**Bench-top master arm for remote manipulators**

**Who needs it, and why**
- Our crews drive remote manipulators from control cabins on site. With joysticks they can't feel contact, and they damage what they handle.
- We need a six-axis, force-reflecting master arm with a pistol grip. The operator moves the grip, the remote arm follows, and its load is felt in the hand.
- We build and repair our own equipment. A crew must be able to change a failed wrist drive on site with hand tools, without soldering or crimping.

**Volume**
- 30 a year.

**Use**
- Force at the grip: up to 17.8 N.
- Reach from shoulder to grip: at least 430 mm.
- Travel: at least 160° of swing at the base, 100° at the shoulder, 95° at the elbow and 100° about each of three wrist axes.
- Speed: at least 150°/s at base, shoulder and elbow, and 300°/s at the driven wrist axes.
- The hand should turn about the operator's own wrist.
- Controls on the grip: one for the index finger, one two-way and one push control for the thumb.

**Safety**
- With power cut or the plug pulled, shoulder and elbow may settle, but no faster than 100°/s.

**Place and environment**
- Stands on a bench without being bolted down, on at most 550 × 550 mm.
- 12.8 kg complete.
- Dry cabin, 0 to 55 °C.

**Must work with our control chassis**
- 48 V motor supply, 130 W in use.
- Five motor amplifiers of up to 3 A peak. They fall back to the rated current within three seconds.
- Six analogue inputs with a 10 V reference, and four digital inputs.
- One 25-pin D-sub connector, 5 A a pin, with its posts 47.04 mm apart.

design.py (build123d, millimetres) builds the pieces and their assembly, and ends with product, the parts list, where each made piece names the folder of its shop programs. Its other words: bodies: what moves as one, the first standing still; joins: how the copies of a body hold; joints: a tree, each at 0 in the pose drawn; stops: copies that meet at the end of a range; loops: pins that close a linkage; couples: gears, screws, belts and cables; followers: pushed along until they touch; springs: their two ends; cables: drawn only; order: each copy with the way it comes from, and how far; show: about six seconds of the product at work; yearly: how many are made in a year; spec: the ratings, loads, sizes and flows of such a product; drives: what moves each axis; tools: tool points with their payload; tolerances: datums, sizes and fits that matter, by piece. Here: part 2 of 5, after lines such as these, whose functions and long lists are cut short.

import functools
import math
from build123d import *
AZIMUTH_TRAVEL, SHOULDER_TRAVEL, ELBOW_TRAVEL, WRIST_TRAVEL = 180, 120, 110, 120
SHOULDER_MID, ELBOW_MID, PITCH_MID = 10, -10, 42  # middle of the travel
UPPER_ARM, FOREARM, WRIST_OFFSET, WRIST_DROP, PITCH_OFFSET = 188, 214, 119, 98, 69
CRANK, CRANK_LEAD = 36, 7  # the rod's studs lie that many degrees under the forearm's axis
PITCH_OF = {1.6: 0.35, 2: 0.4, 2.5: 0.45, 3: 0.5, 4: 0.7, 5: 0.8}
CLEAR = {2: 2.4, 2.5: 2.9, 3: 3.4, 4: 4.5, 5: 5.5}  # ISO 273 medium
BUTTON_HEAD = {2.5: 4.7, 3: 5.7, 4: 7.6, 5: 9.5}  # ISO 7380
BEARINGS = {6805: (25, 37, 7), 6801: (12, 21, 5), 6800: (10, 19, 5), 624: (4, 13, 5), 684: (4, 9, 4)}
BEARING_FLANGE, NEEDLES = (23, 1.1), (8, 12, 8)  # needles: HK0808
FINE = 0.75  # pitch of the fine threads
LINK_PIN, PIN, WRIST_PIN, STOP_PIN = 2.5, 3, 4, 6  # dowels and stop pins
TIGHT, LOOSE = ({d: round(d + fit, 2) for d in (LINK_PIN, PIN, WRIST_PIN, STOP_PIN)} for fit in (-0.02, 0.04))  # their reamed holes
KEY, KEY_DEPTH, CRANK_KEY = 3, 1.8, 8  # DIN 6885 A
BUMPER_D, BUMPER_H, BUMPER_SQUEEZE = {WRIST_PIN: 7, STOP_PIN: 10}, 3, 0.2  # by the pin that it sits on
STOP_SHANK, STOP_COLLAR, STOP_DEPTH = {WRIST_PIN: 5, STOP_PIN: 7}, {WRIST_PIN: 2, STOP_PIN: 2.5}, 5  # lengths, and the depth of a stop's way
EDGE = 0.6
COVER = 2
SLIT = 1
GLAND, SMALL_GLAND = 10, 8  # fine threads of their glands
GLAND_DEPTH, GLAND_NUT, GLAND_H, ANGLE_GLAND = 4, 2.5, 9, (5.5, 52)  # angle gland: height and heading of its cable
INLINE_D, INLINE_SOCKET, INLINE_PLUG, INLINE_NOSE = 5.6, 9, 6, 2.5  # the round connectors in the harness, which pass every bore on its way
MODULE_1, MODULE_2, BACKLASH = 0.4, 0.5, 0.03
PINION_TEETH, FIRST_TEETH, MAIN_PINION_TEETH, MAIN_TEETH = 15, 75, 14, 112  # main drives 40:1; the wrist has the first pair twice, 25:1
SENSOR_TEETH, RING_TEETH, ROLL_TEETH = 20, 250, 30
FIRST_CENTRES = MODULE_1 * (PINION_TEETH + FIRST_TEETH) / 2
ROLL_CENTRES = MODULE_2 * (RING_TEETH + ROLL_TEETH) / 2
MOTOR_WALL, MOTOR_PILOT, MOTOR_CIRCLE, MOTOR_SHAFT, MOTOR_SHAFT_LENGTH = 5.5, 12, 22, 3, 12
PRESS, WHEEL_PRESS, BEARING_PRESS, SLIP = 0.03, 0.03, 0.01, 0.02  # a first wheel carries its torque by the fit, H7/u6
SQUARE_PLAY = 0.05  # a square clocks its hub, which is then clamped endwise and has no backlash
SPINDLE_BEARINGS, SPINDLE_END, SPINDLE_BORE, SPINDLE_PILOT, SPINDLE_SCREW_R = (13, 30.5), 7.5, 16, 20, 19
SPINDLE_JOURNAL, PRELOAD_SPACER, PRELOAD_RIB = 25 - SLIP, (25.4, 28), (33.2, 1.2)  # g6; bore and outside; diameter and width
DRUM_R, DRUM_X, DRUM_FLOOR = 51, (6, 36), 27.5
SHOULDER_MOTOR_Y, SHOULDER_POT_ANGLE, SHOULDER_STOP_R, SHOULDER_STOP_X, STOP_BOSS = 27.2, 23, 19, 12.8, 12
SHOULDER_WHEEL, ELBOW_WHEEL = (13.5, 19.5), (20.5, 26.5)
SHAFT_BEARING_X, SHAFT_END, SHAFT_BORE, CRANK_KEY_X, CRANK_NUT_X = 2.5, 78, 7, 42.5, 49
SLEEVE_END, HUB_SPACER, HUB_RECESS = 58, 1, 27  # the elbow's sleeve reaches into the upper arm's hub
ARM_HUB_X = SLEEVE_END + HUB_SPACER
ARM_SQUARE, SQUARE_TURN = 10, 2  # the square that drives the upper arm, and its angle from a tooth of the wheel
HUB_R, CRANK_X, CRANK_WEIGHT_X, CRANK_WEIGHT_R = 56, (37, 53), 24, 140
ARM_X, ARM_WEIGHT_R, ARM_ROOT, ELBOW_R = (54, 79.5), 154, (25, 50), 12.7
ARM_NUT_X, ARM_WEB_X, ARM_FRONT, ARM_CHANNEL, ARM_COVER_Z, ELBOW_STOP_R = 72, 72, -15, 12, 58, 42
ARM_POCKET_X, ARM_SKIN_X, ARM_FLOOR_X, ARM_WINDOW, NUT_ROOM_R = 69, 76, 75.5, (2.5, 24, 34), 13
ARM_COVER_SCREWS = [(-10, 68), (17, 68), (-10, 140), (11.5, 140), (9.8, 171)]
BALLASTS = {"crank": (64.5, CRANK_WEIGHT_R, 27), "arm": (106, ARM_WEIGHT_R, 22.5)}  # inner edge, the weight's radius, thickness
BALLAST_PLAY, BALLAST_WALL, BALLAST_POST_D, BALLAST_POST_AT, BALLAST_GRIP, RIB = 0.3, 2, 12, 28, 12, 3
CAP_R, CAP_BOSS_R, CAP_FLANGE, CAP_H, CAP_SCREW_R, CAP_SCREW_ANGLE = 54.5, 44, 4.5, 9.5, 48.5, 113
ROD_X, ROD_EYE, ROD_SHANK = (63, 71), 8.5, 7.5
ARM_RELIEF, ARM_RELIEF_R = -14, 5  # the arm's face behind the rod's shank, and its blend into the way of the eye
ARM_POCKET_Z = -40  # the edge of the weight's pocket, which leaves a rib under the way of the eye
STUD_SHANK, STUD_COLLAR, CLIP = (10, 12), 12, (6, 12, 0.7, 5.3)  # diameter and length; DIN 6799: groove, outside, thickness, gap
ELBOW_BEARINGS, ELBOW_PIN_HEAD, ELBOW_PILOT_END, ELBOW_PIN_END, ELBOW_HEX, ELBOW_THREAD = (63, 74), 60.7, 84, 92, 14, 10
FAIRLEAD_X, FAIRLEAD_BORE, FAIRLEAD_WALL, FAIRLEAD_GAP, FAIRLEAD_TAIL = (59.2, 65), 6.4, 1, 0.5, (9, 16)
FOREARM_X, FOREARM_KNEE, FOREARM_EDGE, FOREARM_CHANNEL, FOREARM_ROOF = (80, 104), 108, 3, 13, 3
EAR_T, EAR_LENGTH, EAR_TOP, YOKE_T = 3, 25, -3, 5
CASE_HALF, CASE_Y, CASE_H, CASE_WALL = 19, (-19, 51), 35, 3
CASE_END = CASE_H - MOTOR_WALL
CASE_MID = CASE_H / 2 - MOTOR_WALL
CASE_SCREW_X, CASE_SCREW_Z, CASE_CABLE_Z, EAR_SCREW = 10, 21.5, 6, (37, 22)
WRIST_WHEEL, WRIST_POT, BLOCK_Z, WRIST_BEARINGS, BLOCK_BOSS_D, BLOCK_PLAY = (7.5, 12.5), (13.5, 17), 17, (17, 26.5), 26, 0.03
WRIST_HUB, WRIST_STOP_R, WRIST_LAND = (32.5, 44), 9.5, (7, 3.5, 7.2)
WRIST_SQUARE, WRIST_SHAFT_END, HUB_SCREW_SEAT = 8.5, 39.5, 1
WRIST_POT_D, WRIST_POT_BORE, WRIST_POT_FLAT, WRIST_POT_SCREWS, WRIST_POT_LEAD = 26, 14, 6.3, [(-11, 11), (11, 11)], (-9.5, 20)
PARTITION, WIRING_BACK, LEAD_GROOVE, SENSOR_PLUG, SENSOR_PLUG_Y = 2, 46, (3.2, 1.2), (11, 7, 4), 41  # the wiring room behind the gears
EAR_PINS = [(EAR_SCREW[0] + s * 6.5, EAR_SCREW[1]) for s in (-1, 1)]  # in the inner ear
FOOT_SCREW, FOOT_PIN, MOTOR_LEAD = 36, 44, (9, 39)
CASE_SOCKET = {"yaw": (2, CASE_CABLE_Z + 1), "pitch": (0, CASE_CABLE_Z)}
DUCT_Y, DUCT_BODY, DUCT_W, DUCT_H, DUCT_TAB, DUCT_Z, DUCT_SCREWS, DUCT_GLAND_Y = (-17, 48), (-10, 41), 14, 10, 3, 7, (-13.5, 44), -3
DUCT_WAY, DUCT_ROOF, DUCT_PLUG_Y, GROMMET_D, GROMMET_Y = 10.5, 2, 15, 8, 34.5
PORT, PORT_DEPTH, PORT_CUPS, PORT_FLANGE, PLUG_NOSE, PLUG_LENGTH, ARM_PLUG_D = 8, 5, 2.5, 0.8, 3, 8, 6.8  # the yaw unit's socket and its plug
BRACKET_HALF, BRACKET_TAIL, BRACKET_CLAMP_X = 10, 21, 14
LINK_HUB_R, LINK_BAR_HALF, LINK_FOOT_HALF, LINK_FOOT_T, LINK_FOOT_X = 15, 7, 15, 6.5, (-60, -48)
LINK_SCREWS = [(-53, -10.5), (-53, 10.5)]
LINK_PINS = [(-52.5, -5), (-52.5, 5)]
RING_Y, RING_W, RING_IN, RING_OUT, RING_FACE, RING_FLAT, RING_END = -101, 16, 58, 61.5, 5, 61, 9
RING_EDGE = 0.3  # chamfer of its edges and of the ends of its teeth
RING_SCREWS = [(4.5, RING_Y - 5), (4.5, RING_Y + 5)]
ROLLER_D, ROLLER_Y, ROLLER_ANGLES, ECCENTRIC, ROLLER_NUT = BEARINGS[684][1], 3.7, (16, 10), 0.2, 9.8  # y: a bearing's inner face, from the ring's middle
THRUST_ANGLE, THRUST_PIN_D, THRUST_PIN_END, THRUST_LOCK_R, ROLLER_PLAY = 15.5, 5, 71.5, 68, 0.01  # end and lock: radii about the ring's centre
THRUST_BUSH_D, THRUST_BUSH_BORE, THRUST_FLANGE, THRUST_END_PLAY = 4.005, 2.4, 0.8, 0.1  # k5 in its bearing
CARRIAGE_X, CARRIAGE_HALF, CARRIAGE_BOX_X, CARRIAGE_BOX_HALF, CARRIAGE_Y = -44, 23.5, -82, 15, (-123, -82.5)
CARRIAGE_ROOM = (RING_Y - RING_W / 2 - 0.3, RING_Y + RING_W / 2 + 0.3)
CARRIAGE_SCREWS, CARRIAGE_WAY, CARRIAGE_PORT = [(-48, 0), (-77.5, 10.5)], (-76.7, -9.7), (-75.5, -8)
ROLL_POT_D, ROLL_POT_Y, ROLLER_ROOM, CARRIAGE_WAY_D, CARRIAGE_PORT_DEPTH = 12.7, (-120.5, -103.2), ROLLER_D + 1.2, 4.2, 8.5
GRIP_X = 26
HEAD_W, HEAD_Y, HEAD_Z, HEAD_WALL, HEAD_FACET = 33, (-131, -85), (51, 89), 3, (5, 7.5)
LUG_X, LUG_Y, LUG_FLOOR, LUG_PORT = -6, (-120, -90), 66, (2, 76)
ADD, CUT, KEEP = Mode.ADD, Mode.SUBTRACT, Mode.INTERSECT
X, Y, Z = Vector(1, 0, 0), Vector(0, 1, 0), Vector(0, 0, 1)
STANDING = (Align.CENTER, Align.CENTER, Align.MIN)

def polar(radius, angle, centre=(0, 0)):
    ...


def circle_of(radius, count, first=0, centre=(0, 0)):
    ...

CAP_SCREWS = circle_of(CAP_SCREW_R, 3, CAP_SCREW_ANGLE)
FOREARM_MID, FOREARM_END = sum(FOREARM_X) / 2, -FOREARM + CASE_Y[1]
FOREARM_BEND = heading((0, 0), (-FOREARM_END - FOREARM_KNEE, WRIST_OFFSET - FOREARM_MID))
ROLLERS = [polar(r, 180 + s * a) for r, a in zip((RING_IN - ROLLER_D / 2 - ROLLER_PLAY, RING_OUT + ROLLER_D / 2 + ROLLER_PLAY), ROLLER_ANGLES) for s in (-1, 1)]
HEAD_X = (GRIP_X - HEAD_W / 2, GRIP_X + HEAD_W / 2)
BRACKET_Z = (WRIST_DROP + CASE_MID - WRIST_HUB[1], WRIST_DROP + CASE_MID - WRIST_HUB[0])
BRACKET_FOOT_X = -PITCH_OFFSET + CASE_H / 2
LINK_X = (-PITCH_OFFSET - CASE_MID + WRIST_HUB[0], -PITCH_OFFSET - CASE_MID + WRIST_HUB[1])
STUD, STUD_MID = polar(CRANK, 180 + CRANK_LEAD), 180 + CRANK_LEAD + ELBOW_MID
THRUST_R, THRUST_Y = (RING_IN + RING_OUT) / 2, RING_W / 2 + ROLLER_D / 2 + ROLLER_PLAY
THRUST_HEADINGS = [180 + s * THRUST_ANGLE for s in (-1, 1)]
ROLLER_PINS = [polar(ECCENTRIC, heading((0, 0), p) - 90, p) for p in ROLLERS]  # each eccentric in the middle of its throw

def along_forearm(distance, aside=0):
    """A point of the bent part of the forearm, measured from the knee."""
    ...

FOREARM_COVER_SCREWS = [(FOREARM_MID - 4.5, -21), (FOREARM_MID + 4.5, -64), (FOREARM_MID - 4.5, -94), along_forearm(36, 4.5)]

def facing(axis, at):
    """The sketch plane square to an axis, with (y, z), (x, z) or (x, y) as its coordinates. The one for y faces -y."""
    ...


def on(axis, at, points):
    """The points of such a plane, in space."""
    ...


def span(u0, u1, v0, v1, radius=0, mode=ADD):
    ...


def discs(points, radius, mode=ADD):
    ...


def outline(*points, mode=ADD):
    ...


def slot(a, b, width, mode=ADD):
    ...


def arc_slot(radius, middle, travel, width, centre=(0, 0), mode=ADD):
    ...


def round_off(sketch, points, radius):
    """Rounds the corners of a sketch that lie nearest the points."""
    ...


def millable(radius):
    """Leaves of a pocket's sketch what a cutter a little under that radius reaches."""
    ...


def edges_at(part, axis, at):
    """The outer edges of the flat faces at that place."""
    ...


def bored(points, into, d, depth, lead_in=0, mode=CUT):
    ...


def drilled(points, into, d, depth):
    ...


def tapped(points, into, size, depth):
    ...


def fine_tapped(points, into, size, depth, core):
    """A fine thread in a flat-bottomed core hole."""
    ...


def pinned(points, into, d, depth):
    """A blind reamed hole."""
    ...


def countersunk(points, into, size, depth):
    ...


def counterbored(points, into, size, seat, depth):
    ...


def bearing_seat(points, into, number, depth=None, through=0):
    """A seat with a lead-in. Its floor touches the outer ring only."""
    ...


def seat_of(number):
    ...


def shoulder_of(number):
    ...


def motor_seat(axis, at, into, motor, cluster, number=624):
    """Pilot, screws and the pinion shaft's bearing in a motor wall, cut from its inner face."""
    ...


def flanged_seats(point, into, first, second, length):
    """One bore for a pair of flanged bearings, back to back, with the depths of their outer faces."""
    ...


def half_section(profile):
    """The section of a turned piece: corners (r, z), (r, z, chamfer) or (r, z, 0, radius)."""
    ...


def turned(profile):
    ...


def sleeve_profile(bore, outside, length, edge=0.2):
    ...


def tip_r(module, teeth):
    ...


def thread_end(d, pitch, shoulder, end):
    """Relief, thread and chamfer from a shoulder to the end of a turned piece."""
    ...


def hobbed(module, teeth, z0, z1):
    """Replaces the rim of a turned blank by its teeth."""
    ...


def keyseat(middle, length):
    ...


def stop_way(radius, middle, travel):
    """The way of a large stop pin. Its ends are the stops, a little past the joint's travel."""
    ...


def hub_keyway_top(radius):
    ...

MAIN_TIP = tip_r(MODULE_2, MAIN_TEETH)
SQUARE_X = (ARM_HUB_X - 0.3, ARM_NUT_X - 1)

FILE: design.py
SHOULDER_SEATS = [(12 + BEARING_PRESS, SHAFT_BEARING_X - 0.5, SHAFT_BEARING_X + 5), (12, ELBOW_WHEEL[0], SQUARE_X[1])]  # diameter and ends


def shoulder_shaft_profile(stock=0):
    """Stock is left on the two journals, to be ground off."""
    (tail, end, step), (journal, start, stop) = ((d / 2 + stock, z0, z1) for d, z0, z1 in SHOULDER_SEATS)
    bore, collar = SHAFT_BORE / 2, shoulder_of(6801) / 2
    return [(bore, end, 0.5), (tail, end, 0.4 + stock), (tail, step), (collar, step), (collar, SHOULDER_WHEEL[0]), (MAIN_TIP, SHOULDER_WHEEL[0]), (MAIN_TIP, SHOULDER_WHEEL[1]),
            (collar, SHOULDER_WHEEL[1]), (collar, start), (journal, start), (journal, stop, 0.8 + stock), *thread_end(10, FINE, stop, SHAFT_END), (bore, SHAFT_END, 0.4)]


def make_shoulder_shaft():
    way = 90 - SHOULDER_MID + SQUARE_TURN
    with BuildPart() as shaft:
        turned(shoulder_shaft_profile())
        hobbed(MODULE_2, MAIN_TEETH, *SHOULDER_WHEEL)
        with BuildSketch(facing("z", SQUARE_X[0])):
            Circle(ARM_SQUARE)
            Rectangle(ARM_SQUARE - SQUARE_PLAY, ARM_SQUARE - SQUARE_PLAY, SQUARE_TURN, mode=CUT)
        extrude(amount=SQUARE_X[1] - SQUARE_X[0], mode=CUT)
        with BuildSketch(facing("z", SHOULDER_WHEEL[0])):
            stop_way(SHOULDER_STOP_R, way, SHOULDER_TRAVEL)
            arc_slot(SHOULDER_STOP_R - 1.5, way + 180, 110, 12)
        extrude(amount=STOP_DEPTH, mode=CUT)
    return shaft.part


SLEEVE_SEAT = seat_of(6801) / 2
SLEEVE_BEARINGS, SLEEVE_THREAD = (ELBOW_WHEEL[0], SLEEVE_END - 10, SLEEVE_END - 5), CRANK_NUT_X - 1.7  # two side by side take the rod's load
SLEEVE_JOURNALS = [(25, DRUM_FLOOR, DRUM_FLOOR + 7), (25 - SLIP, DRUM_FLOOR + 7, SLEEVE_THREAD)]  # for its bearing and for the crank: diameter and ends


def sleeve_section(stock=0):
    """Stock is left on the journals and in the two bearing seats, to be ground off."""
    seat, (left, right, _) = SLEEVE_SEAT - stock, SLEEVE_BEARINGS
    return [(seat, left, 0.3 + stock), (MAIN_TIP, left), (MAIN_TIP, ELBOW_WHEEL[1]), (shoulder_of(6805) / 2, ELBOW_WHEEL[1]), (shoulder_of(6805) / 2, DRUM_FLOOR),
            *((d / 2 + stock, z) for d, *ends in SLEEVE_JOURNALS for z in ends), *thread_end(25, FINE, SLEEVE_THREAD, SLEEVE_END),
            (seat, SLEEVE_END, 0.3 + stock), (seat, right), (8.75, right), (8.75, left + 5), (seat, left + 5)]


def make_elbow_sleeve():
    with BuildPart() as sleeve:
        turned(sleeve_section())
        hobbed(MODULE_2, MAIN_TEETH, *ELBOW_WHEEL)
        bored(on("z", ELBOW_WHEEL[0], circle_of(20.5, 9)), Z, 8.5, ELBOW_WHEEL[1] - ELBOW_WHEEL[0])
        with BuildSketch(facing("x", 12.5 - KEY_DEPTH)):
            keyseat(CRANK_KEY_X, CRANK_KEY)
        extrude(amount=KEY, mode=CUT)
    return sleeve.part


WRIST_SQUARE_Z, WRIST_SOCKET = WRIST_HUB[0] - 0.2, WRIST_SHAFT_END + 0.3 - WRIST_HUB[0]
WRIST_SHAFT = [(0, WRIST_WHEEL[0]), (tip_r(MODULE_1, FIRST_TEETH), WRIST_WHEEL[0]), (tip_r(MODULE_1, FIRST_TEETH), WRIST_WHEEL[1]), (WRIST_POT_BORE / 2, WRIST_WHEEL[1]),
               (WRIST_POT_BORE / 2, BLOCK_Z, 0.2), (6, BLOCK_Z), (6, WRIST_SQUARE_Z), (5.6, WRIST_SQUARE_Z + 0.4), (5.6, WRIST_SHAFT_END), (0, WRIST_SHAFT_END)]


def make_wrist_shaft():
    with BuildPart() as shaft:
        turned(WRIST_SHAFT)
        hobbed(MODULE_1, FIRST_TEETH, *WRIST_WHEEL)
        with BuildSketch(facing("z", WRIST_SQUARE_Z)):
            Circle(WRIST_SQUARE)
            RectangleRounded(WRIST_SQUARE - SQUARE_PLAY, WRIST_SQUARE - SQUARE_PLAY, 2, mode=CUT)
        extrude(amount=WRIST_SHAFT_END, mode=CUT)
        chamfer(edges_at(shaft, Axis.Z, WRIST_SHAFT_END), 0.4)
        with BuildSketch(facing("z", WRIST_POT[0] - 0.5)):
            span(WRIST_POT_FLAT, WRIST_POT_BORE, -WRIST_POT_BORE, WRIST_POT_BORE)  # clocks the potentiometer's rotor
        extrude(amount=BLOCK_Z, mode=CUT)
        tapped([(0, 0, WRIST_SHAFT_END)], -Z, 5, 10)
        drilled([(0, 0, WRIST_WHEEL[0])], Z, 7, 15)
        bored([(0, -WRIST_STOP_R, WRIST_WHEEL[0])], Z, TIGHT[WRIST_PIN], WRIST_WHEEL[1] - WRIST_WHEEL[0])
        bored(on("z", WRIST_WHEEL[0], circle_of(10, 9, 270)[1:]), Z, 4.8, WRIST_WHEEL[1] - WRIST_WHEEL[0])
    return shaft.part


def square_socket(plane):
    """In a hub that lies over the plane: the seat of a wrist shaft's square, and the hole of the screw that draws it home."""
    with BuildSketch(plane) as socket:
        RectangleRounded(WRIST_SQUARE, WRIST_SQUARE, 1.6)
    extrude(socket.sketch, WRIST_SOCKET, dir=plane.z_dir, mode=CUT)
    bored([plane.origin], plane.z_dir, CLEAR[5], WRIST_HUB[1] - WRIST_HUB[0])


# The spacers between the inner rings of the spindle's, the elbow's and the wrist's bearings are ground 0.01 under their gap, which preloads them.
SPACERS = {  # bore, outside, length
    "Spindle spacer": (33.5, 36.9, SPINDLE_BEARINGS[1] - SPINDLE_BEARINGS[0] - 7),
    "Crank spacer": (25.1, shoulder_of(6805), CRANK_X[0] - DRUM_FLOOR - 7),
    "Shaft spacer": (12.1, shoulder_of(6801), SLEEVE_BEARINGS[1] - SLEEVE_BEARINGS[0] - 5),
    "Wrist spacer": (12.1, shoulder_of(6801), WRIST_BEARINGS[1] - WRIST_BEARINGS[0] - 5),
    "Hub spacer": (12.1, shoulder_of(6801), HUB_SPACER),  # under the upper arm, the forearm and both wrist hubs, and between the elbow's bearings
}


def make_spacer(name):
    with BuildPart() as spacer:
        turned(sleeve_profile(*SPACERS[name]))
    return spacer.part


def preload_spacer_profile():
    """It lies between the inner rings of the spindle's bearings. Its rib centres it in the outer spacer until the spindle comes."""
    (bore, outside), (rib, width), length = PRELOAD_SPACER, PRELOAD_RIB, SPACERS["Spindle spacer"][2]
    low, high = (length - width) / 2, (length + width) / 2
    profile = sleeve_profile(bore, outside, length)
    profile[2:2] = [(outside / 2, low), (rib / 2, low, 0.3), (rib / 2, high, 0.3), (outside / 2, high)]
    return profile


def make_preload_spacer():
    return make_turned(preload_spacer_profile())


def stop_pin_profile(pin):
    """A pressed shank, a collar, and a nose for the bumper. The collar lands when the bumper has given a fifth of its wall."""
    r, shank, collar = pin / 2, STOP_SHANK[pin], STOP_COLLAR[pin]
    over = BUMPER_D[pin] / 2 - BUMPER_SQUEEZE * (BUMPER_D[pin] - pin) / 2
    return [(0, -shank), (r + 0.005, -shank, 0.4), (r + 0.005, 0), (over, 0), (over, collar), (r - SLIP, collar), (r - SLIP, collar + BUMPER_H, 0.3), (0, collar + BUMPER_H)]


def make_bumper(pin):
    with BuildPart() as bumper:
        Cylinder(BUMPER_D[pin] / 2, BUMPER_H, align=STANDING)
        bored([(0, 0, 0)], Z, pin, BUMPER_H)
    return bumper.part


# ---------------------------------------------------------------- arms
def ballast_outline(sketch, kind, way=0, play=0):
    """A ballast fills the tip of its weight, which points that way from the shoulder."""
    (start, radius, _), half = BALLASTS[kind], HUB_R - BALLAST_WALL - play
    with Locations(polar(start + play + half, way)):
        Rectangle(2 * half, 2 * half)
    Circle(radius - BALLAST_WALL - play, mode=KEEP)
    fillet([v for v in sketch.vertices() if abs(Vector(v).dot(Vector(*polar(1, way + 90)))) > half - 0.1], 8.3 - play)


def ballast_posts(kind, way=0):
    start, radius, _ = BALLASTS[kind]
    return [polar(s * BALLAST_POST_AT, way + 90, polar((start + radius) / 2 - RIB, way)) for s in (-1, 1)]


def ballast_seat(kind, face, way):
    """The pocket of a ballast, with the two posts that it is screwed to."""
    depth, tops = BALLASTS[kind][2], on("x", face + BALLAST_GRIP, ballast_posts(kind, way))
    with BuildSketch(facing("x", face)) as pocket:
        ballast_outline(pocket, kind, way)
    extrude(pocket.sketch, depth, mode=CUT)
    bored(tops, X, BALLAST_POST_D, depth - BALLAST_GRIP, mode=ADD)
    tapped(tops, X, 5, 9.5)


def make_ballast(kind):
    thickness, posts = BALLASTS[kind][2], ballast_posts(kind)
    with BuildPart() as ballast:
        with BuildSketch() as plan:
            ballast_outline(plan, kind, play=BALLAST_PLAY)
        extrude(amount=thickness)
        countersunk(on("z", thickness, posts), -Z, 5, thickness)
        bored(on("z", 0, posts), Z, BALLAST_POST_D + 1, thickness - BALLAST_GRIP + BALLAST_PLAY)
    return ballast.part


def make_elbow_crank():
    with BuildPart() as crank:
        with BuildSketch(facing("x", CRANK_X[0])):
            span(0, CRANK_WEIGHT_R, -HUB_R, HUB_R)
            Circle(CRANK_WEIGHT_R, mode=KEEP)
            Circle(HUB_R)
        extrude(amount=CRANK_X[1] - CRANK_X[0])
        chamfer(edges_at(crank, Axis.X, CRANK_X[1]), EDGE)
        # the weight overhangs the drum
        with BuildSketch(facing("x", CRANK_X[0])):
            span(5, CRANK_WEIGHT_R, -HUB_R, HUB_R)
            Circle(CRANK_WEIGHT_R, mode=KEEP)
            Circle(DRUM_R + 2, mode=CUT)
        extrude(amount=CRANK_WEIGHT_X - CRANK_X[0])
        ballast_seat("crank", CRANK_WEIGHT_X, 0)
        # pockets toward the drum
        with BuildSketch(facing("x", CRANK_WEIGHT_X)) as pockets:
            for s in (-1, 1):
                outline((27, s * (HUB_R - RIB)), (BALLASTS["crank"][0] - RIB, s * (HUB_R - RIB)), (BALLASTS["crank"][0] - RIB, s * 15))
            fillet(pockets.vertices(), 6.5)
        extrude(amount=CRANK_X[1] - RIB - CRANK_WEIGHT_X, mode=CUT)
        with BuildSketch(facing("x", CRANK_X[0])):
            Circle(DRUM_R)
            Circle(21, mode=CUT)
            discs([STUD], STUD_SHANK[0], CUT)
            discs([(ELBOW_STOP_R, 0)], STOP_BOSS / 2, CUT)
            millable(6.5)
        extrude(amount=CRANK_X[1] - RIB - CRANK_X[0], mode=CUT)
        bored([(CRANK_X[0], 0, 0)], X, 25, CRANK_X[1], 0.4)
        bored([(CRANK_NUT_X, 0, 0)], X, 34, CRANK_X[1])
        with BuildSketch(facing("x", CRANK_X[0])):
            span(0, hub_keyway_top(12.5), -KEY / 2, KEY / 2)
        extrude(amount=CRANK_X[1], mode=CUT)
        bored([(CRANK_X[1], *STUD)], -X, STUD_SHANK[0], CRANK_X[1] - CRANK_X[0], 0.3)
        pinned([(CRANK_X[1], ELBOW_STOP_R, 0)], -X, TIGHT[STOP_PIN], 7.5)
    return crank.part


def upper_arm_taper():
    outline((-ARM_ROOT[0], ARM_ROOT[1] - 1), (ARM_ROOT[0], ARM_ROOT[1] - 1), (ELBOW_R, UPPER_ARM), (-ELBOW_R, UPPER_ARM))
    discs([(0, UPPER_ARM)], ELBOW_R)


def rod_room(mode=ADD):
    """What the rod and its two eyes sweep, from stop to stop."""
    span(-HUB_R - 5, ARM_FRONT, -32, CRANK, mode=mode)
    span(-HUB_R - 5, ARM_RELIEF, CRANK, UPPER_ARM, mode=mode)
    for centre in ((0, 0), (0, UPPER_ARM)):
        arc_slot(CRANK, STUD_MID, ELBOW_TRAVEL + 2, 2 * ROD_EYE + 1.5, centre, mode)


def make_upper_arm():
    left, right = ARM_X
    window = [(ARM_WINDOW[0], z) for z in ARM_WINDOW[1:]]
    with BuildPart() as arm:
        with BuildSketch(facing("x", left)) as side:
            span(-HUB_R, HUB_R, -ARM_WEIGHT_R, 0)
            Circle(ARM_WEIGHT_R, mode=KEEP)
            Circle(HUB_R)
            upper_arm_taper()
            round_off(side, [(s * ARM_ROOT[0], ARM_ROOT[1]) for s in (-1, 1)], 7)
        extrude(amount=right - left)
        chamfer(edges_at(arm, Axis.X, right), EDGE)
        with BuildSketch(facing("x", left)) as room:
            rod_room()
            round_off(room, [(ARM_RELIEF, CRANK)], ARM_RELIEF_R)
        extrude(amount=ARM_WEB_X - left, mode=CUT)
        with BuildSketch(facing("x", left)):
            arc_slot(CRANK, STUD_MID, ELBOW_TRAVEL + 2, CLIP[1] + 2)  # way of the crank stud's end and its clip
        extrude(amount=ROD_X[1] + 3 - left, mode=CUT)
        # seat of the cover, cable channel, and its window under the cap
        with BuildSketch(facing("x", left)):
            span(-HUB_R, HUB_R, ARM_COVER_Z - 0.2, UPPER_ARM + 2 * ELBOW_R)
        extrude(amount=COVER, mode=CUT)
        with BuildSketch(facing("x", left)):
            slot(*window, ARM_CHANNEL)
            slot(window[1], (0, 60), ARM_CHANNEL)
            slot((0, 60), (0, UPPER_ARM - 20), ARM_CHANNEL)
            span(0, 14.5, ARM_COVER_SCREWS[1][1] + 5, ARM_COVER_SCREWS[3][1] - 5, 5.2)
        extrude(amount=ARM_FLOOR_X - left, mode=CUT)
        with BuildSketch(facing("x", left)):
            slot(*window, ARM_CHANNEL)
        extrude(amount=right - left, mode=CUT)
        with BuildSketch(facing("x", left)):
            slot((0, UPPER_ARM - 20), (0, UPPER_ARM), FAIRLEAD_TAIL[0] + FAIRLEAD_GAP)
        extrude(amount=ELBOW_BEARINGS[0] - 0.5 - left, mode=CUT)
        tapped(on("x", left + COVER, ARM_COVER_SCREWS), X, 2.5, 7)
        # way of the stop pin, whose ends stop the elbow
        with BuildSketch(facing("x", left)):
            stop_way(ELBOW_STOP_R, ELBOW_MID, ELBOW_TRAVEL)
        extrude(amount=STOP_DEPTH, mode=CUT)
        ballast_seat("arm", left, 270)
        with BuildSketch(facing("x", left)):
            span(RIB - HUB_R, HUB_R - RIB, RIB - BALLASTS["arm"][0], -ELBOW_STOP_R - 2 * RIB - 3, 8.3)
        extrude(amount=right - left - RIB, mode=CUT)
        with BuildSketch(facing("x", left)):
            span(RIB - HUB_R, 3, -HUB_R - 10, ARM_POCKET_Z, 5.2)
        extrude(amount=ARM_POCKET_X - left, mode=CUT)
        bored([(left, 0, 0)], X, HUB_RECESS, ARM_HUB_X - left)
        # recess under the cap: shallow over the rod's room
        with BuildSketch(facing("x", right)):
            Circle(CAP_BOSS_R - RIB)
            span(-HUB_R, RIB - ROD_EYE - 3, -HUB_R, HUB_R, mode=CUT)
            Circle(NUT_ROOM_R)
            millable(5.2)
        extrude(amount=ARM_NUT_X - right, mode=CUT)
        with BuildSketch(facing("x", right)):
            Circle(CAP_BOSS_R - RIB)
            arc_slot(CAP_BOSS_R + 2, CAP_SCREW_ANGLE + 60, 88, 12)
        extrude(amount=ARM_SKIN_X - right, mode=CUT)
        with BuildSketch(facing("x", right)):
            arc_slot(25.5, -30, 100, 18)
        extrude(amount=left + RIB - right, mode=CUT)
        with BuildSketch(facing("x", right)):
            for middle, length in ((208, 32), (272, 30)):
                arc_slot(CAP_BOSS_R + 2, CAP_SCREW_ANGLE + middle, length, 12)  # between the cap's screws
        extrude(amount=ARM_POCKET_X - right, mode=CUT)
        with BuildSketch(facing("x", left)):
            Rectangle(ARM_SQUARE, ARM_SQUARE)
        extrude(amount=right - left, mode=CUT)
        flanged_seats((left, 0, UPPER_ARM), X, ELBOW_BEARINGS[0] - left, ELBOW_BEARINGS[1] + 5 - left, right - left)
        bored(on("x", right, CAP_SCREWS[:1]), -X, 3, right - ARM_WEB_X)
        tapped(on("x", right, CAP_SCREWS[1:]), -X, 3, 6.5)
    return arm.part


def make_upper_arm_cover():
    with BuildPart() as cover:
        with BuildSketch():
            upper_arm_taper()
            span(-HUB_R, HUB_R, 0, ARM_COVER_Z, mode=CUT)
            rod_room(CUT)
        extrude(amount=COVER)
        countersunk(on("z", 0, ARM_COVER_SCREWS), Z, 2.5, COVER)
    return cover.part


CAP = [(0, CAP_H - 2), (CAP_BOSS_R - 3, CAP_H - 2, 0, 1), (CAP_BOSS_R - 3, 0), (CAP_R, 0), (CAP_R, CAP_FLANGE, 0, 2.5), (CAP_BOSS_R, CAP_FLANGE, 0, 1), (CAP_BOSS_R, CAP_H, 0, 3), (0, CAP_H)]


def make_shoulder_cap():
    with BuildPart() as cap:
        turned(CAP)
        bored(on("z", 0, CAP_SCREWS), Z, CLEAR[3], CAP_FLANGE)
    return cap.part


NEEDLE_SEAT = NEEDLES[1] - SLIP


def make_elbow_rod():
    ends = [(0, 0), (0, UPPER_ARM)]
    with BuildPart() as rod:
        with BuildSketch() as side:
            span(-ROD_SHANK / 2, ROD_SHANK / 2, 0, UPPER_ARM)
            discs(ends, ROD_EYE)
            round_off(side, [(s * ROD_SHANK / 2, z) for s in (-1, 1) for z in (ROD_EYE, UPPER_ARM - ROD_EYE)], 5)
        extrude(amount=ROD_X[1] - ROD_X[0])
        bored(on("z", ROD_X[1] - ROD_X[0], ends), -Z, NEEDLE_SEAT, ROD_X[1] - ROD_X[0], 0.3)
    return rod.part


STUD_COLLARS = {"crank": ROD_X[0] - CRANK_X[1], "forearm": FOREARM_X[0] - ROD_X[1]}


def stud_seats(kind):
    """Diameter and ends of the pressed shank, and of the journal on which the needles run."""
    start = STUD_COLLARS[kind] - 0.1
    return (STUD_SHANK[0] + PRESS, -STUD_SHANK[1], 0), (NEEDLES[0], start, start + NEEDLES[2] + 2.3)


def stud_profile(kind, stock=0):
    """Shank, collar, journal and a groove for the clip. Stock is left on shank and journal, to be ground off."""
    (shank, foot, _), (journal, start, end) = ((d / 2 + stock, z0, z1) for d, z0, z1 in stud_seats(kind))
    clip, groove, collar = start + NEEDLES[2] + 0.2, CLIP[0] / 2, STUD_COLLAR / 2
    return [(0, foot), (shank, foot, 0.5 + stock), (shank, 0), (collar, 0), (collar, start), (journal, start),
            (journal, clip), (groove, clip), (groove, clip + CLIP[2] + 0.05), (journal, clip + CLIP[2] + 0.05), (journal, end, 0.3 + stock), (0, end)]


def make_rod_stud(kind):
    return make_turned(stud_profile(kind))


ELBOW_HEAD_R = ELBOW_HEX / math.sqrt(3) + 0.05
ELBOW_MOUTH = (FAIRLEAD_BORE / 2 + FAIRLEAD_WALL + FAIRLEAD_GAP, FAIRLEAD_X[1] + FAIRLEAD_GAP)  # radius and end of the counterbore round the fairlead's nose
ELBOW_PIN = [(ELBOW_MOUTH[0], ELBOW_PIN_HEAD, 1.2), (ELBOW_HEX / 2 - 0.1, ELBOW_PIN_HEAD), (ELBOW_HEAD_R, ELBOW_PIN_HEAD + 0.6), (ELBOW_HEAD_R, ELBOW_BEARINGS[0] - 0.3), (ELBOW_HEX / 2 - 0.1, ELBOW_BEARINGS[0] - 0.3),
             (ELBOW_HEX / 2 - 0.1, ELBOW_BEARINGS[0]), (6, ELBOW_BEARINGS[0]), (6, ELBOW_BEARINGS[1] + 5), (6 - SLIP / 2, ELBOW_BEARINGS[1] + 5), (6 - SLIP / 2, ELBOW_PILOT_END, 0.4),
             *thread_end(ELBOW_THREAD, FINE, ELBOW_PILOT_END, ELBOW_PIN_END), (SHAFT_BORE / 2, ELBOW_PIN_END, 0.4), (SHAFT_BORE / 2, ELBOW_MOUTH[1] + 1.5), ELBOW_MOUTH]


def make_elbow_pin():  # a hollow bolt
    with BuildPart() as pin:
        turned(ELBOW_PIN)
        with BuildSketch():
            RegularPolygon(ELBOW_HEX / 2, 6, major_radius=False)
        extrude(amount=ELBOW_PIN_END, mode=KEEP)
    return pin.part

def make_fairlead():  # stands still in the upper arm, and leads the cables past the turning head of the elbow pin
    (face, tip), low, high = FAIRLEAD_X, ARM_X[0] + COVER + 0.3, ELBOW_BEARINGS[0]
    bore, nose, back, rim, (width, length) = FAIRLEAD_BORE / 2, FAIRLEAD_BORE / 2 + FAIRLEAD_WALL, face + FAIRLEAD_WALL, ELBOW_HEAD_R + 1, FAIRLEAD_TAIL
    with BuildPart() as lead:
        turned([(bore, tip, 0, 0.4), (bore, face, 0, 3.2), (rim - 1, face), (rim - 1, low), (BEARING_FLANGE[0] / 2 - 0.2, low), (BEARING_FLANGE[0] / 2 - 0.2, high, 0.4), (rim, high), (rim, back),
                (nose + 1.3, back), (nose, back + 1.3), (nose, tip)])
        with BuildSketch(facing("z", low)):
            span(-width / 2, width / 2, -length, -rim - 0.5)  # keys it in the cable channel
        extrude(amount=high - 0.8 - low)
        with BuildSketch(facing("x", 0)) as way:
            outline((0, low), (0, face), (3 - length, face), (-length, face + 1), (-length, low))
            round_off(way, [(3 - length, face)], 8)
        extrude(amount=bore, both=True, mode=CUT)
    return lead.part


def forearm_strip(width, start, length):
    """A strip along the forearm's middle, from y = start round the knee."""
    half, lead = width / 2, width / 2 * math.tan(math.radians(FOREARM_BEND / 2))
    outline((FOREARM_MID - half, start), (FOREARM_MID - half, -FOREARM_KNEE - lead), along_forearm(length, -half),
            along_forearm(length, half), (FOREARM_MID + half, -FOREARM_KNEE + lead), (FOREARM_MID + half, start))


KNEES = [(x, -FOREARM_KNEE) for x in FOREARM_X]
FOREARM_WAY = 50
ELBOW_TAP_X, ELBOW_CORE_X = ELBOW_PIN_END + 1.5, ELBOW_PIN_END + 3
ARM_PLUG_AT = (WRIST_OFFSET - CASE_SOCKET["yaw"][0], CASE_MID - CASE_SOCKET["yaw"][1])


def forearm_cover_outline(sketch, grown=0):
    forearm_strip(FOREARM_CHANNEL + 4 + 2 * grown, 4 + grown, FOREARM_WAY + 2 + grown)
    fillet(sketch.vertices(), 2.5 + grown)


def make_forearm():
    bottom, ear = -ELBOW_R, CASE_HALF + 0.05
    with BuildPart() as arm:
        with BuildSketch(facing("z", bottom)) as plan:
            forearm_strip(FOREARM_X[1] - FOREARM_X[0], 0, 80)
            span(0, 200, FOREARM_END, 0, mode=KEEP)
            round_off(plan, KNEES, 10)
        extrude(amount=2 * ELBOW_R)
        bored([(FOREARM_X[0], 0, 0)], X, 2 * ELBOW_R, FOREARM_X[1] - FOREARM_X[0], mode=ADD)
        long_edges = [e for e in arm.edges() if (abs(e.center().Z) > ELBOW_R - 0.01 and FOREARM_END + 0.01 < e.center().Y < -0.01) or (e.geom_type == GeomType.CIRCLE and e.center().Y > 0.01)]
        fillet(long_edges, FOREARM_EDGE)
        # yoke round the back of the yaw case
        with BuildSketch(facing("z", -CASE_H / 2)) as yoke:
            span(WRIST_OFFSET - ear - EAR_T, WRIST_OFFSET + ear + EAR_T, FOREARM_END - EAR_LENGTH, FOREARM_END + YOKE_T, 2)
            span(WRIST_OFFSET - ear, WRIST_OFFSET + ear, FOREARM_END - 2 * EAR_LENGTH, FOREARM_END, 3, CUT)
            outline(along_forearm(48, -16), along_forearm(48, -9), along_forearm(53, -9))  # lands square on the arm's side
        extrude(amount=CASE_H / 2 + EAR_TOP)
        for s in (-1, 1):
            bored([(WRIST_OFFSET + s * ear, EAR_SCREW[0] - FOREARM, CASE_MID - EAR_SCREW[1])], s * X, CLEAR[4], EAR_T)
        bored([(WRIST_OFFSET - ear, y - FOREARM, CASE_MID - z) for y, z in EAR_PINS], -X, TIGHT[PIN], EAR_T)
        # cable channel and the seat of its cover
        with BuildSketch(facing("z", bottom)) as channel:
            forearm_strip(FOREARM_CHANNEL, 2.5, FOREARM_WAY)
            span(ELBOW_PIN_END, ELBOW_PIN_END + INLINE_PLUG + 2, -14, 2.5)  # the harness's plug turns here into the elbow pin
            span(0, ELBOW_PIN_END - 0.5, -9, 5, mode=CUT)
            span(0, FOREARM_X[0] + STUD_SHANK[1], STUD[0] - 8, STUD[0] + 8, mode=CUT)
            discs(FOREARM_COVER_SCREWS, 3, CUT)
            millable(3.1)
        extrude(amount=2 * ELBOW_R - FOREARM_ROOF, mode=CUT)
        with BuildSketch(facing("z", bottom)) as seat:
            forearm_cover_outline(seat, 0.15)
        extrude(amount=COVER, mode=CUT)
        tapped(on("z", bottom + COVER, FOREARM_COVER_SCREWS), Z, 2.5, 7)
        drilled(on("y", FOREARM_END, [ARM_PLUG_AT]), Y, ARM_PLUG_D + 0.7, 16)
        bored(on("y", FOREARM_END, [ARM_PLUG_AT]), Y, ARM_PLUG_D + 0.7, 2, 1.9)  # clears the socket's flange
        # pilot and thread of the elbow pin, and the stud's hole
        bored([(FOREARM_X[0], 0, 0)], X, 12, ELBOW_PILOT_END + 0.5 - FOREARM_X[0], 0.3)
        fine_tapped([(FOREARM_X[0], 0, 0)], X, ELBOW_THREAD, ELBOW_TAP_X - FOREARM_X[0], ELBOW_CORE_X - FOREARM_X[0])
        bored([(FOREARM_X[0], *STUD)], X, *STUD_SHANK, 0.3)
    return arm.part


def make_forearm_cover():
    with BuildPart() as cover:
        with BuildSketch() as plan:
            forearm_cover_outline(plan)
        extrude(amount=COVER)
        countersunk(on("z", 0, FOREARM_COVER_SCREWS), Z, 2.5, COVER)
    return cover.part


# ---------------------------------------------------------------- wrist units (z from the motor toward the output)
CASE_IN = (CASE_HALF - CASE_WALL, CASE_Y[0] + CASE_WALL, CASE_Y[1] - CASE_WALL)
CASE_SCREWS = [(s * CASE_SCREW_X, CASE_SCREW_Z) for s in (-1, 1)]
DUCT_SIDE, CASE_PORT = {"yaw": 1, "pitch": -1}, {"yaw": PORT, "pitch": GLAND}


def gear_room(sketch):
    """Its back is a partition, which follows the first wheel and shuts the gears off from the wiring."""
    half, front, _ = CASE_IN
    span(-half, half, front, FIRST_CENTRES + half)
    round_off(sketch, [(s * half, FIRST_CENTRES + half) for s in (-1, 1)], half - 0.1)
    round_off(sketch, [(s * half, front) for s in (-1, 1)], 8)


def make_wrist_case(axis):
    side, (half, front, back) = DUCT_SIDE[axis], CASE_IN
    land = polar(WRIST_STOP_R, 270 + WRIST_TRAVEL / 2 + 0.5)[1] + BUMPER_D[WRIST_PIN] / 2
    with BuildPart() as case:
        with BuildSketch(facing("z", -MOTOR_WALL)):
            span(-CASE_HALF, CASE_HALF, *CASE_Y, 3)
        extrude(amount=CASE_H)
        fillet(edges_at(case, Axis.Z, -MOTOR_WALL), 2)
        # two lands on the floor meet the stop pin
        with BuildSketch() as floor:
            gear_room(floor)
            for s in (-1, 1):
                span(s * WRIST_LAND[0], s * CASE_HALF, land, WRIST_LAND[1], mode=CUT)
            millable(3.1)
        extrude(amount=CASE_H, mode=CUT)
        with BuildSketch(facing("z", WRIST_LAND[2])) as room:
            gear_room(room)
        extrude(amount=CASE_H, mode=CUT)
        # wiring room
        with BuildSketch():
            span(-half, half, FIRST_CENTRES, WIRING_BACK)
            discs([(0, FIRST_CENTRES)], half + PARTITION, CUT)
            millable(3.1)
        extrude(amount=CASE_H, mode=CUT)
        with BuildSketch(facing("z", BLOCK_Z)):
            span(-half, half, front, back, 4)
        extrude(amount=CASE_H, mode=CUT)
        motor_seat("z", 0, -Z, (0, 0), (0, FIRST_CENTRES), 684)
        bored([(*MOTOR_LEAD, 0)], -Z, 2.5, MOTOR_WALL)
        countersunk(on("y", CASE_Y[0], CASE_SCREWS), Y, 3, 2 * CASE_WALL)
        countersunk(on("y", CASE_Y[1], CASE_SCREWS), -Y, 3, 2 * CASE_WALL)
        bored(on("y", CASE_Y[1], [CASE_SOCKET[axis]]), -Y, CASE_PORT[axis], 2 * CASE_WALL)  # fine thread
        drilled([(side * CASE_HALF, GROMMET_Y, DUCT_Z)], -side * X, GROMMET_D, 2 * CASE_WALL)
        bored(on("x", side * CASE_HALF, [(y, DUCT_Z) for y in DUCT_SCREWS]), -side * X, 3, 3 * CASE_WALL)
        if axis == "yaw":
            for s in (-1, 1):
                bored([(s * CASE_HALF, *EAR_SCREW)], -s * X, CLEAR[4], 2 * CASE_WALL)
            bored(on("x", CASE_HALF, EAR_PINS), -X, LOOSE[PIN], 2 * CASE_WALL)
    return case.part


BLOCK_BOSS_Z = WRIST_BEARINGS[1] + 5 - BEARING_FLANGE[1]


def make_wrist_block():
    half, front, back = CASE_IN[0] - BLOCK_PLAY, CASE_IN[1] + BLOCK_PLAY, CASE_IN[2] - BLOCK_PLAY
    with BuildPart() as block:
        with BuildSketch(facing("z", BLOCK_Z)):
            span(-half, half, front, back, 4.2)
        extrude(amount=CASE_END - BLOCK_Z)
        chamfer(edges_at(block, Axis.Z, BLOCK_Z), 0.4)
        bored([(0, 0, CASE_END)], Z, BLOCK_BOSS_D, BLOCK_BOSS_Z - CASE_END, mode=ADD)
        with BuildSketch(facing("z", BLOCK_Z)):
            for s in (-1, 1):
                slot((s * 10.2, 17.5), (s * 10.2, EAR_SCREW[0] - 8.5), 7.5)
        extrude(amount=CASE_END - BLOCK_Z - RIB, mode=CUT)
        with BuildSketch(facing("z", BLOCK_Z)):
            slot((WRIST_POT_LEAD[0], EAR_SCREW[0] - 8.5), (WRIST_POT_LEAD[0], SENSOR_PLUG_Y - 2), LEAD_GROOVE[0])  # the potentiometer's lead is bonded in it, and so passes over the partition
        extrude(amount=LEAD_GROOVE[1], mode=CUT)
        flanged_seats((0, 0, BLOCK_Z), Z, 0, WRIST_BEARINGS[1] + 5 - BLOCK_Z, BLOCK_BOSS_Z - BLOCK_Z)
        bearing_seat([(0, FIRST_CENTRES, BLOCK_Z)], Z, 684)
        tapped(on("z", BLOCK_Z, WRIST_POT_SCREWS), Z, 2, 5.2)
        tapped(on("y", front, CASE_SCREWS), Y, 3, 5.8)
        tapped(on("y", back, CASE_SCREWS), -Y, 3, 5.8)
        for s in (-1, 1):
            tapped([(s * half, *EAR_SCREW)], -s * X, 4, 6.8)
        bored([(0, FOOT_SCREW, BLOCK_Z)], Z, 5, CASE_H)
        bored([(0, FOOT_PIN, BLOCK_Z)], Z, TIGHT[PIN], CASE_H)
    return block.part


def make_cable_duct():
    with BuildPart() as duct:
        with BuildSketch():
            span(-DUCT_W / 2, DUCT_W / 2, *DUCT_Y, 3)
        extrude(amount=DUCT_TAB)
        with BuildSketch():
            span(-DUCT_W / 2, DUCT_W / 2, *DUCT_BODY, 3)
        extrude(amount=DUCT_H)
        chamfer(edges_at(duct, Axis.Z, DUCT_H), EDGE)
        # the way of the wires: under the gland's thread, and higher over the connector
        for start, roof in ((DUCT_GLAND_Y, GLAND_DEPTH), (DUCT_GLAND_Y + GLAND + 2, DUCT_ROOF)):
            with BuildSketch():
                slot((0, start), (0, GROMMET_Y), DUCT_WAY)
            extrude(amount=DUCT_H - roof, mode=CUT)
        bored([(0, DUCT_GLAND_Y, 0)], Z, GLAND, DUCT_H)  # fine thread
        bored([(0, y, 0) for y in DUCT_SCREWS], Z, CLEAR[3], DUCT_TAB)
    return duct.part


BRACKET_SEAT_X = BRACKET_FOOT_X + 6


def make_yaw_bracket():
    (low, top), foot, middle = BRACKET_Z, BRACKET_FOOT_X, sum(BRACKET_Z) / 2
    with BuildPart() as bracket:
        with BuildSketch(Plane.XZ) as side:
            with BuildLine():
                Polyline((-6, low), (BRACKET_TAIL, low), (BRACKET_TAIL, top), (-9, top))
                RadiusArc((-9, top), (foot, 48), -110)
                Polyline((foot, 48), (foot, 28), (-39, 28))
                RadiusArc((-39, 28), (-6, low), 75)
            make_face()
            round_off(side, [(-39, 28), (BRACKET_TAIL, low), (BRACKET_TAIL, top), (foot, 28), (foot, 48)], 3)
            round_off(side, [(-6, low), (-9, top)], 8)
        extrude(amount=BRACKET_HALF, both=True)
        fillet(edges_at(bracket, Axis.Y, -BRACKET_HALF) + edges_at(bracket, Axis.Y, BRACKET_HALF), 2)
        square_socket(Plane((0, 0, top), X, -Z))
        bored([(0, 0, low + HUB_SCREW_SEAT)], -Z, BUTTON_HEAD[5] + 1, 2 * HUB_SCREW_SEAT)
        with BuildSketch(facing("z", low - 1)):
            span(0, BRACKET_TAIL, -SLIT / 2, SLIT / 2)
        extrude(amount=top, mode=CUT)
        counterbored([(BRACKET_CLAMP_X, -BRACKET_HALF, middle)], Y, 3, 3, BRACKET_HALF)
        bored([(BRACKET_CLAMP_X, 0, middle)], Y, 3, BRACKET_HALF)
        bored([(foot, 0, FOOT_SCREW)], X, CLEAR[5], 6)
        bored([(BRACKET_SEAT_X, 0, FOOT_SCREW)], X, 9, 20)
        pinned([(foot, 0, FOOT_PIN)], X, LOOSE[PIN], 3.5)
    return bracket.part


def make_pitch_link():
    (inner, outer), face = LINK_X, CARRIAGE_Y[1]
    sole = face + LINK_FOOT_T
    with BuildPart() as link:
        with BuildSketch(facing("x", LINK_FOOT_X[0])) as side:
            Circle(LINK_HUB_R)
            span(face, 0, -LINK_BAR_HALF, LINK_BAR_HALF)
            span(face, sole, -LINK_FOOT_HALF, LINK_FOOT_HALF)
            round_off(side, [(-LINK_HUB_R, s * LINK_BAR_HALF) for s in (-1, 1)], 8)
        extrude(amount=outer - LINK_FOOT_X[0])
        with BuildSketch() as plan:
            outline((outer, LINK_HUB_R), (inner, LINK_HUB_R), (inner, -LINK_HUB_R), (outer - 6, -LINK_HUB_R), (outer - 6, -LINK_HUB_R - 7), (-57, sole), (LINK_FOOT_X[0], sole),
                    (LINK_FOOT_X[0], face), (LINK_FOOT_X[1], face), (LINK_FOOT_X[1], sole), (-51.5, sole), (outer, -LINK_HUB_R - 5))
            round_off(plan, [(outer - 6, -LINK_HUB_R), (outer - 6, -LINK_HUB_R - 7), (outer, -LINK_HUB_R - 5)], 3.1)
            round_off(plan, [(-57, sole), (-51.5, sole)], 2.6)
        extrude(amount=LINK_HUB_R + 1, both=True, mode=KEEP)
        square_socket(Plane((inner, 0, 0), (0, *polar(1, -PITCH_MID)), X))
        pinned(on("y", face, LINK_PINS), Y, LOOSE[LINK_PIN], 3.8)
        bored(on("y", face, LINK_SCREWS), Y, CLEAR[3], LINK_FOOT_T)
    return link.part


# ---------------------------------------------------------------- roll ring and carriage
def carriage_outline(sketch):
    """The back of each wing stands square to its thrust pin."""
    back = lambda z: (z * math.sin(math.radians(THRUST_ANGLE)) - THRUST_PIN_END) / math.cos(math.radians(THRUST_ANGLE))
    half = [(CARRIAGE_X, CARRIAGE_HALF), (back(CARRIAGE_HALF), CARRIAGE_HALF), (back(CARRIAGE_BOX_HALF), CARRIAGE_BOX_HALF), (CARRIAGE_BOX_X, CARRIAGE_BOX_HALF)]
    outline(*half, *((x, -z) for x, z in half[::-1]))
    for (x, z), radius in zip(half, (2, 1, 3.1, 2)):
        round_off(sketch, [(x, z), (x, -z)], radius)


def outward(heading):
    """The direction away from the ring's centre."""
    return Vector(on("y", 0, [polar(1, heading)])[0])


def thrust_pin_at(heading, side, radius):
    """A point of a thrust pin's axis, whose eccentric stands in the middle of its throw."""
    return Y * (RING_Y + side * THRUST_Y) + outward(heading) * radius + outward(heading + 90) * math.copysign(ECCENTRIC, 180 - heading)


def thrust_seats(face, side, outer):
    """Pockets of the two thrust rollers behind the ring (side 1) or before it (side -1), the bores of their pins, and the threads of the screws that lock these."""
    y, width = RING_Y + side * THRUST_Y, BEARINGS[684][2] + 2 * (THRUST_FLANGE + THRUST_END_PLAY)
    with BuildSketch(facing("y", face)) as pockets:
        for way in THRUST_HEADINGS:
            slot(*(polar(s * ROLLER_D / 3, way + 90, polar(THRUST_R, way)) for s in (-1, 1)), width)
    extrude(pockets.sketch, abs(y - face) + ROLLER_D / 2 + 0.3, dir=side * Y, mode=CUT)
    for way in THRUST_HEADINGS:
        bored([thrust_pin_at(way, side, THRUST_R)], outward(way), THRUST_PIN_D, THRUST_PIN_END + 2 - THRUST_R)
        bored([thrust_pin_at(way, side, THRUST_LOCK_R)], side * Y, 3, abs(outer - y))


def make_carriage():
    (mouth, floor), back = CARRIAGE_ROOM, CARRIAGE_Y[1]
    with BuildPart() as carriage:
        with BuildSketch(facing("y", back)) as plan:
            carriage_outline(plan)
        extrude(amount=back - mouth)
        with BuildSketch(facing("y", floor)):
            Circle(RING_OUT + 2.2)
            Circle(RING_IN - 1.2, mode=CUT)
            discs(ROLLERS, ROLLER_ROOM / 2)
            discs([(-ROLL_CENTRES, 0)], tip_r(MODULE_2, ROLL_TEETH) + 0.6)
            offset(amount=0.8)
            offset(amount=-0.8)
        extrude(amount=floor - mouth, mode=CUT)
        thrust_seats(floor, 1, back)
        pinned(on("y", floor, ROLLER_PINS), Y, LOOSE[PIN], 4)
        pinned(on("y", back, LINK_PINS), -Y, TIGHT[LINK_PIN], 2.5)
        tapped(on("y", mouth, CARRIAGE_SCREWS), Y, 3, 8)
        tapped(on("y", back, LINK_SCREWS), -Y, 3, 6.5)
        # the gland's room, and a way for the wires that is walled off from the gear
        fine_tapped(on("y", back, [CARRIAGE_PORT]), -Y, GLAND, GLAND_DEPTH + 1.5, CARRIAGE_PORT_DEPTH)
        bored(on("y", mouth, [CARRIAGE_WAY]), Y, CARRIAGE_WAY_D, back - mouth - GLAND_DEPTH - 2)
    return carriage.part


CARRIAGE_SCREW_SEAT = CARRIAGE_ROOM[0] - 9


def make_carriage_cover():
    front, face = CARRIAGE_Y[0], CARRIAGE_ROOM[0]
    with BuildPart() as cover:
        with BuildSketch(facing("y", face)) as plan:
            carriage_outline(plan)
        extrude(amount=face - front)
        bored([(-ROLL_CENTRES, face, 0)], -Y, ROLL_POT_D, face - ROLL_POT_Y[0])
        fine_tapped(on("y", front, [CARRIAGE_WAY]), Y, SMALL_GLAND, GLAND_DEPTH + 1.5, face - front)
        with BuildSketch(facing("y", face)):
            slot((-ROLL_CENTRES, 0), CARRIAGE_WAY, 3.2)  # passes the potentiometer's leads
        extrude(amount=face - front - GLAND_DEPTH - 2, mode=CUT)
        thrust_seats(face, -1, front)
        bored(on("y", face, ROLLER_PINS), -Y, LOOSE[PIN], ROLLER_NUT)
        bored(on("y", face - ROLLER_NUT, ROLLER_PINS), -Y, 8.5, face - front)
        counterbored(on("y", front, CARRIAGE_SCREWS), Y, 3, CARRIAGE_SCREW_SEAT - front, face - front)
        bored([(CARRIAGE_BOX_X, face - 5, 0)], X, 3, -ROLL_CENTRES - CARRIAGE_BOX_X)
    return cover.part


ROLLER_SEATS = [(-RING_W / 2 - 0.1, -ROLLER_Y), (ROLLER_Y, RING_Y - CARRIAGE_ROOM[0])]
ROLLER_THREAD, ROLLER_PIN_END = (ROLLER_SEATS[1][1] + ROLLER_NUT + beyond for beyond in (-2, 3.7))


def roller_pin_profile():
    """From the carriage to the cover: pilot, seat, collar, seat, pilot and M3 thread. The seats are as turned, before they are ground off centre."""
    ((back, _), (_, front)), pilot, seat, collar = ROLLER_SEATS, LOOSE[PIN] / 2 - 0.005, BEARINGS[684][0] / 2 + ECCENTRIC + 0.05, 2.5
    return [(0, back - 3.5), (pilot, back - 3.5, 0.3), (pilot, back), (seat, back), (seat, -ROLLER_Y), (collar, -ROLLER_Y), (collar, ROLLER_Y), (seat, ROLLER_Y), (seat, front),
            (pilot, front), (pilot, ROLLER_THREAD), *thread_end(3, PITCH_OF[3], ROLLER_THREAD, ROLLER_PIN_END), (0, ROLLER_PIN_END)]


THRUST_SEAT, THRUST_LOCK = (THRUST_R - BEARINGS[684][2] / 2, THRUST_R + BEARINGS[684][2] / 2), THRUST_PIN_D / 2 - 0.3
THRUST_NOSE = THRUST_BUSH_BORE - SLIP


def thrust_pin_profile():
    """From the ring outward: a nose for the roller's bush, and a journal with a groove for the set screw. The nose is as turned, before it is ground off centre."""
    (start, step), seat, journal = THRUST_SEAT, THRUST_NOSE / 2 + ECCENTRIC + 0.03, THRUST_PIN_D / 2 - SLIP / 2
    groove = [(journal, THRUST_LOCK_R - 1.6), (THRUST_LOCK, THRUST_LOCK_R - 1.6), (THRUST_LOCK, THRUST_LOCK_R + 1.6), (journal, THRUST_LOCK_R + 1.6)]
    return [(0, start), (seat, start, 0.4), (seat, step), (journal, step), *groove, (journal, THRUST_PIN_END), (0, THRUST_PIN_END)]


def make_eccentric(profile, seats, d):
    bore = BEARINGS[684][0]
    with BuildPart() as pin:
        turned(profile)
        for start, end in seats:
            with BuildSketch(facing("z", start)):
                Circle(bore)
                discs([(ECCENTRIC, 0)], d / 2, CUT)
            extrude(amount=end - start, mode=CUT)
        with BuildSketch(facing("z", profile[-1][1])):
            Rectangle(2 * bore, SLIT + 0.1)
        extrude(amount=-1, mode=CUT)
    return pin.part


def make_roller_pin():  # turned by its slot until its two bearings roll on the ring, then locked by its nut
    return make_eccentric(roller_pin_profile(), ROLLER_SEATS, BEARINGS[684][0])


def make_thrust_pin():  # turned by its slot until its bearing rolls on the ring's edge, then locked by a set screw
    return make_eccentric(thrust_pin_profile(), [THRUST_SEAT], THRUST_NOSE)


def thrust_bush_profile():
    """The bearing stands on z = 0. The flange touches its inner ring only, and keeps the outer one off the pocket's wall."""
    bore, seat, flange, end = THRUST_BUSH_BORE / 2, THRUST_BUSH_D / 2, shoulder_of(684) / 2, BEARINGS[684][2] - THRUST_END_PLAY
    return [(bore, -THRUST_FLANGE), (flange, -THRUST_FLANGE), (flange, 0), (seat, 0), (seat, end, 0.2), (bore, end, 0.3)]


def make_thrust_bush():
    return make_turned(thrust_bush_profile())


RING_TIP = tip_r(MODULE_2, RING_TEETH)
RING_HALF = [(RING_TIP, RING_FACE / 2, RING_EDGE), (RING_OUT, RING_FACE / 2), (RING_OUT, RING_W / 2, RING_EDGE), (RING_IN, RING_W / 2, RING_EDGE)]
RING = [(r, -z, *edge) for r, z, *edge in RING_HALF[::-1]] + RING_HALF


def make_roll_ring():
    with BuildPart() as ring:
        turned(RING)
        hobbed(MODULE_2, RING_TEETH, -RING_FACE / 2, RING_FACE / 2)
        with BuildSketch():
            span(-2 * RING_OUT, RING_END, -RING_FLAT, RING_FLAT)
        extrude(amount=RING_W, both=True, mode=KEEP)
        for s in (-1, 1):
            corner = [(RING_TIP + r * RING_EDGE, s * (RING_FACE / 2 + z * RING_EDGE)) for r, z in ((-2, 1), (1, 1), (1, -2))]
            revolve(half_section(corner), Axis.Z, mode=CUT)  # the blank's chamfer stays on the teeth
            bored([(0, s * RING_FLAT, 0)], -s * Y, TIGHT[WRIST_PIN], 6)
            bored([(x, s * RING_FLAT, y - RING_Y) for x, y in RING_SCREWS], -s * Y, 3, 6)
    return ring.part


# ---------------------------------------------------------------- grip
def head_outline(sketch, back):
    span(*HEAD_X, HEAD_Y[0], back)
    span(LUG_X, GRIP_X, *LUG_Y)
    round_off(sketch, [(x, HEAD_Y[0]) for x in HEAD_X] + [(LUG_X, y) for y in LUG_Y], 2)
    round_off(sketch, [(HEAD_X[0], y) for y in LUG_Y if y < back], 3.1)


HEAD_FLOOR, HEAD_STEP = HEAD_Z[0] + HEAD_WALL, (-115, 63)
HEAD_WAY = (GRIP_X + 8, -111)
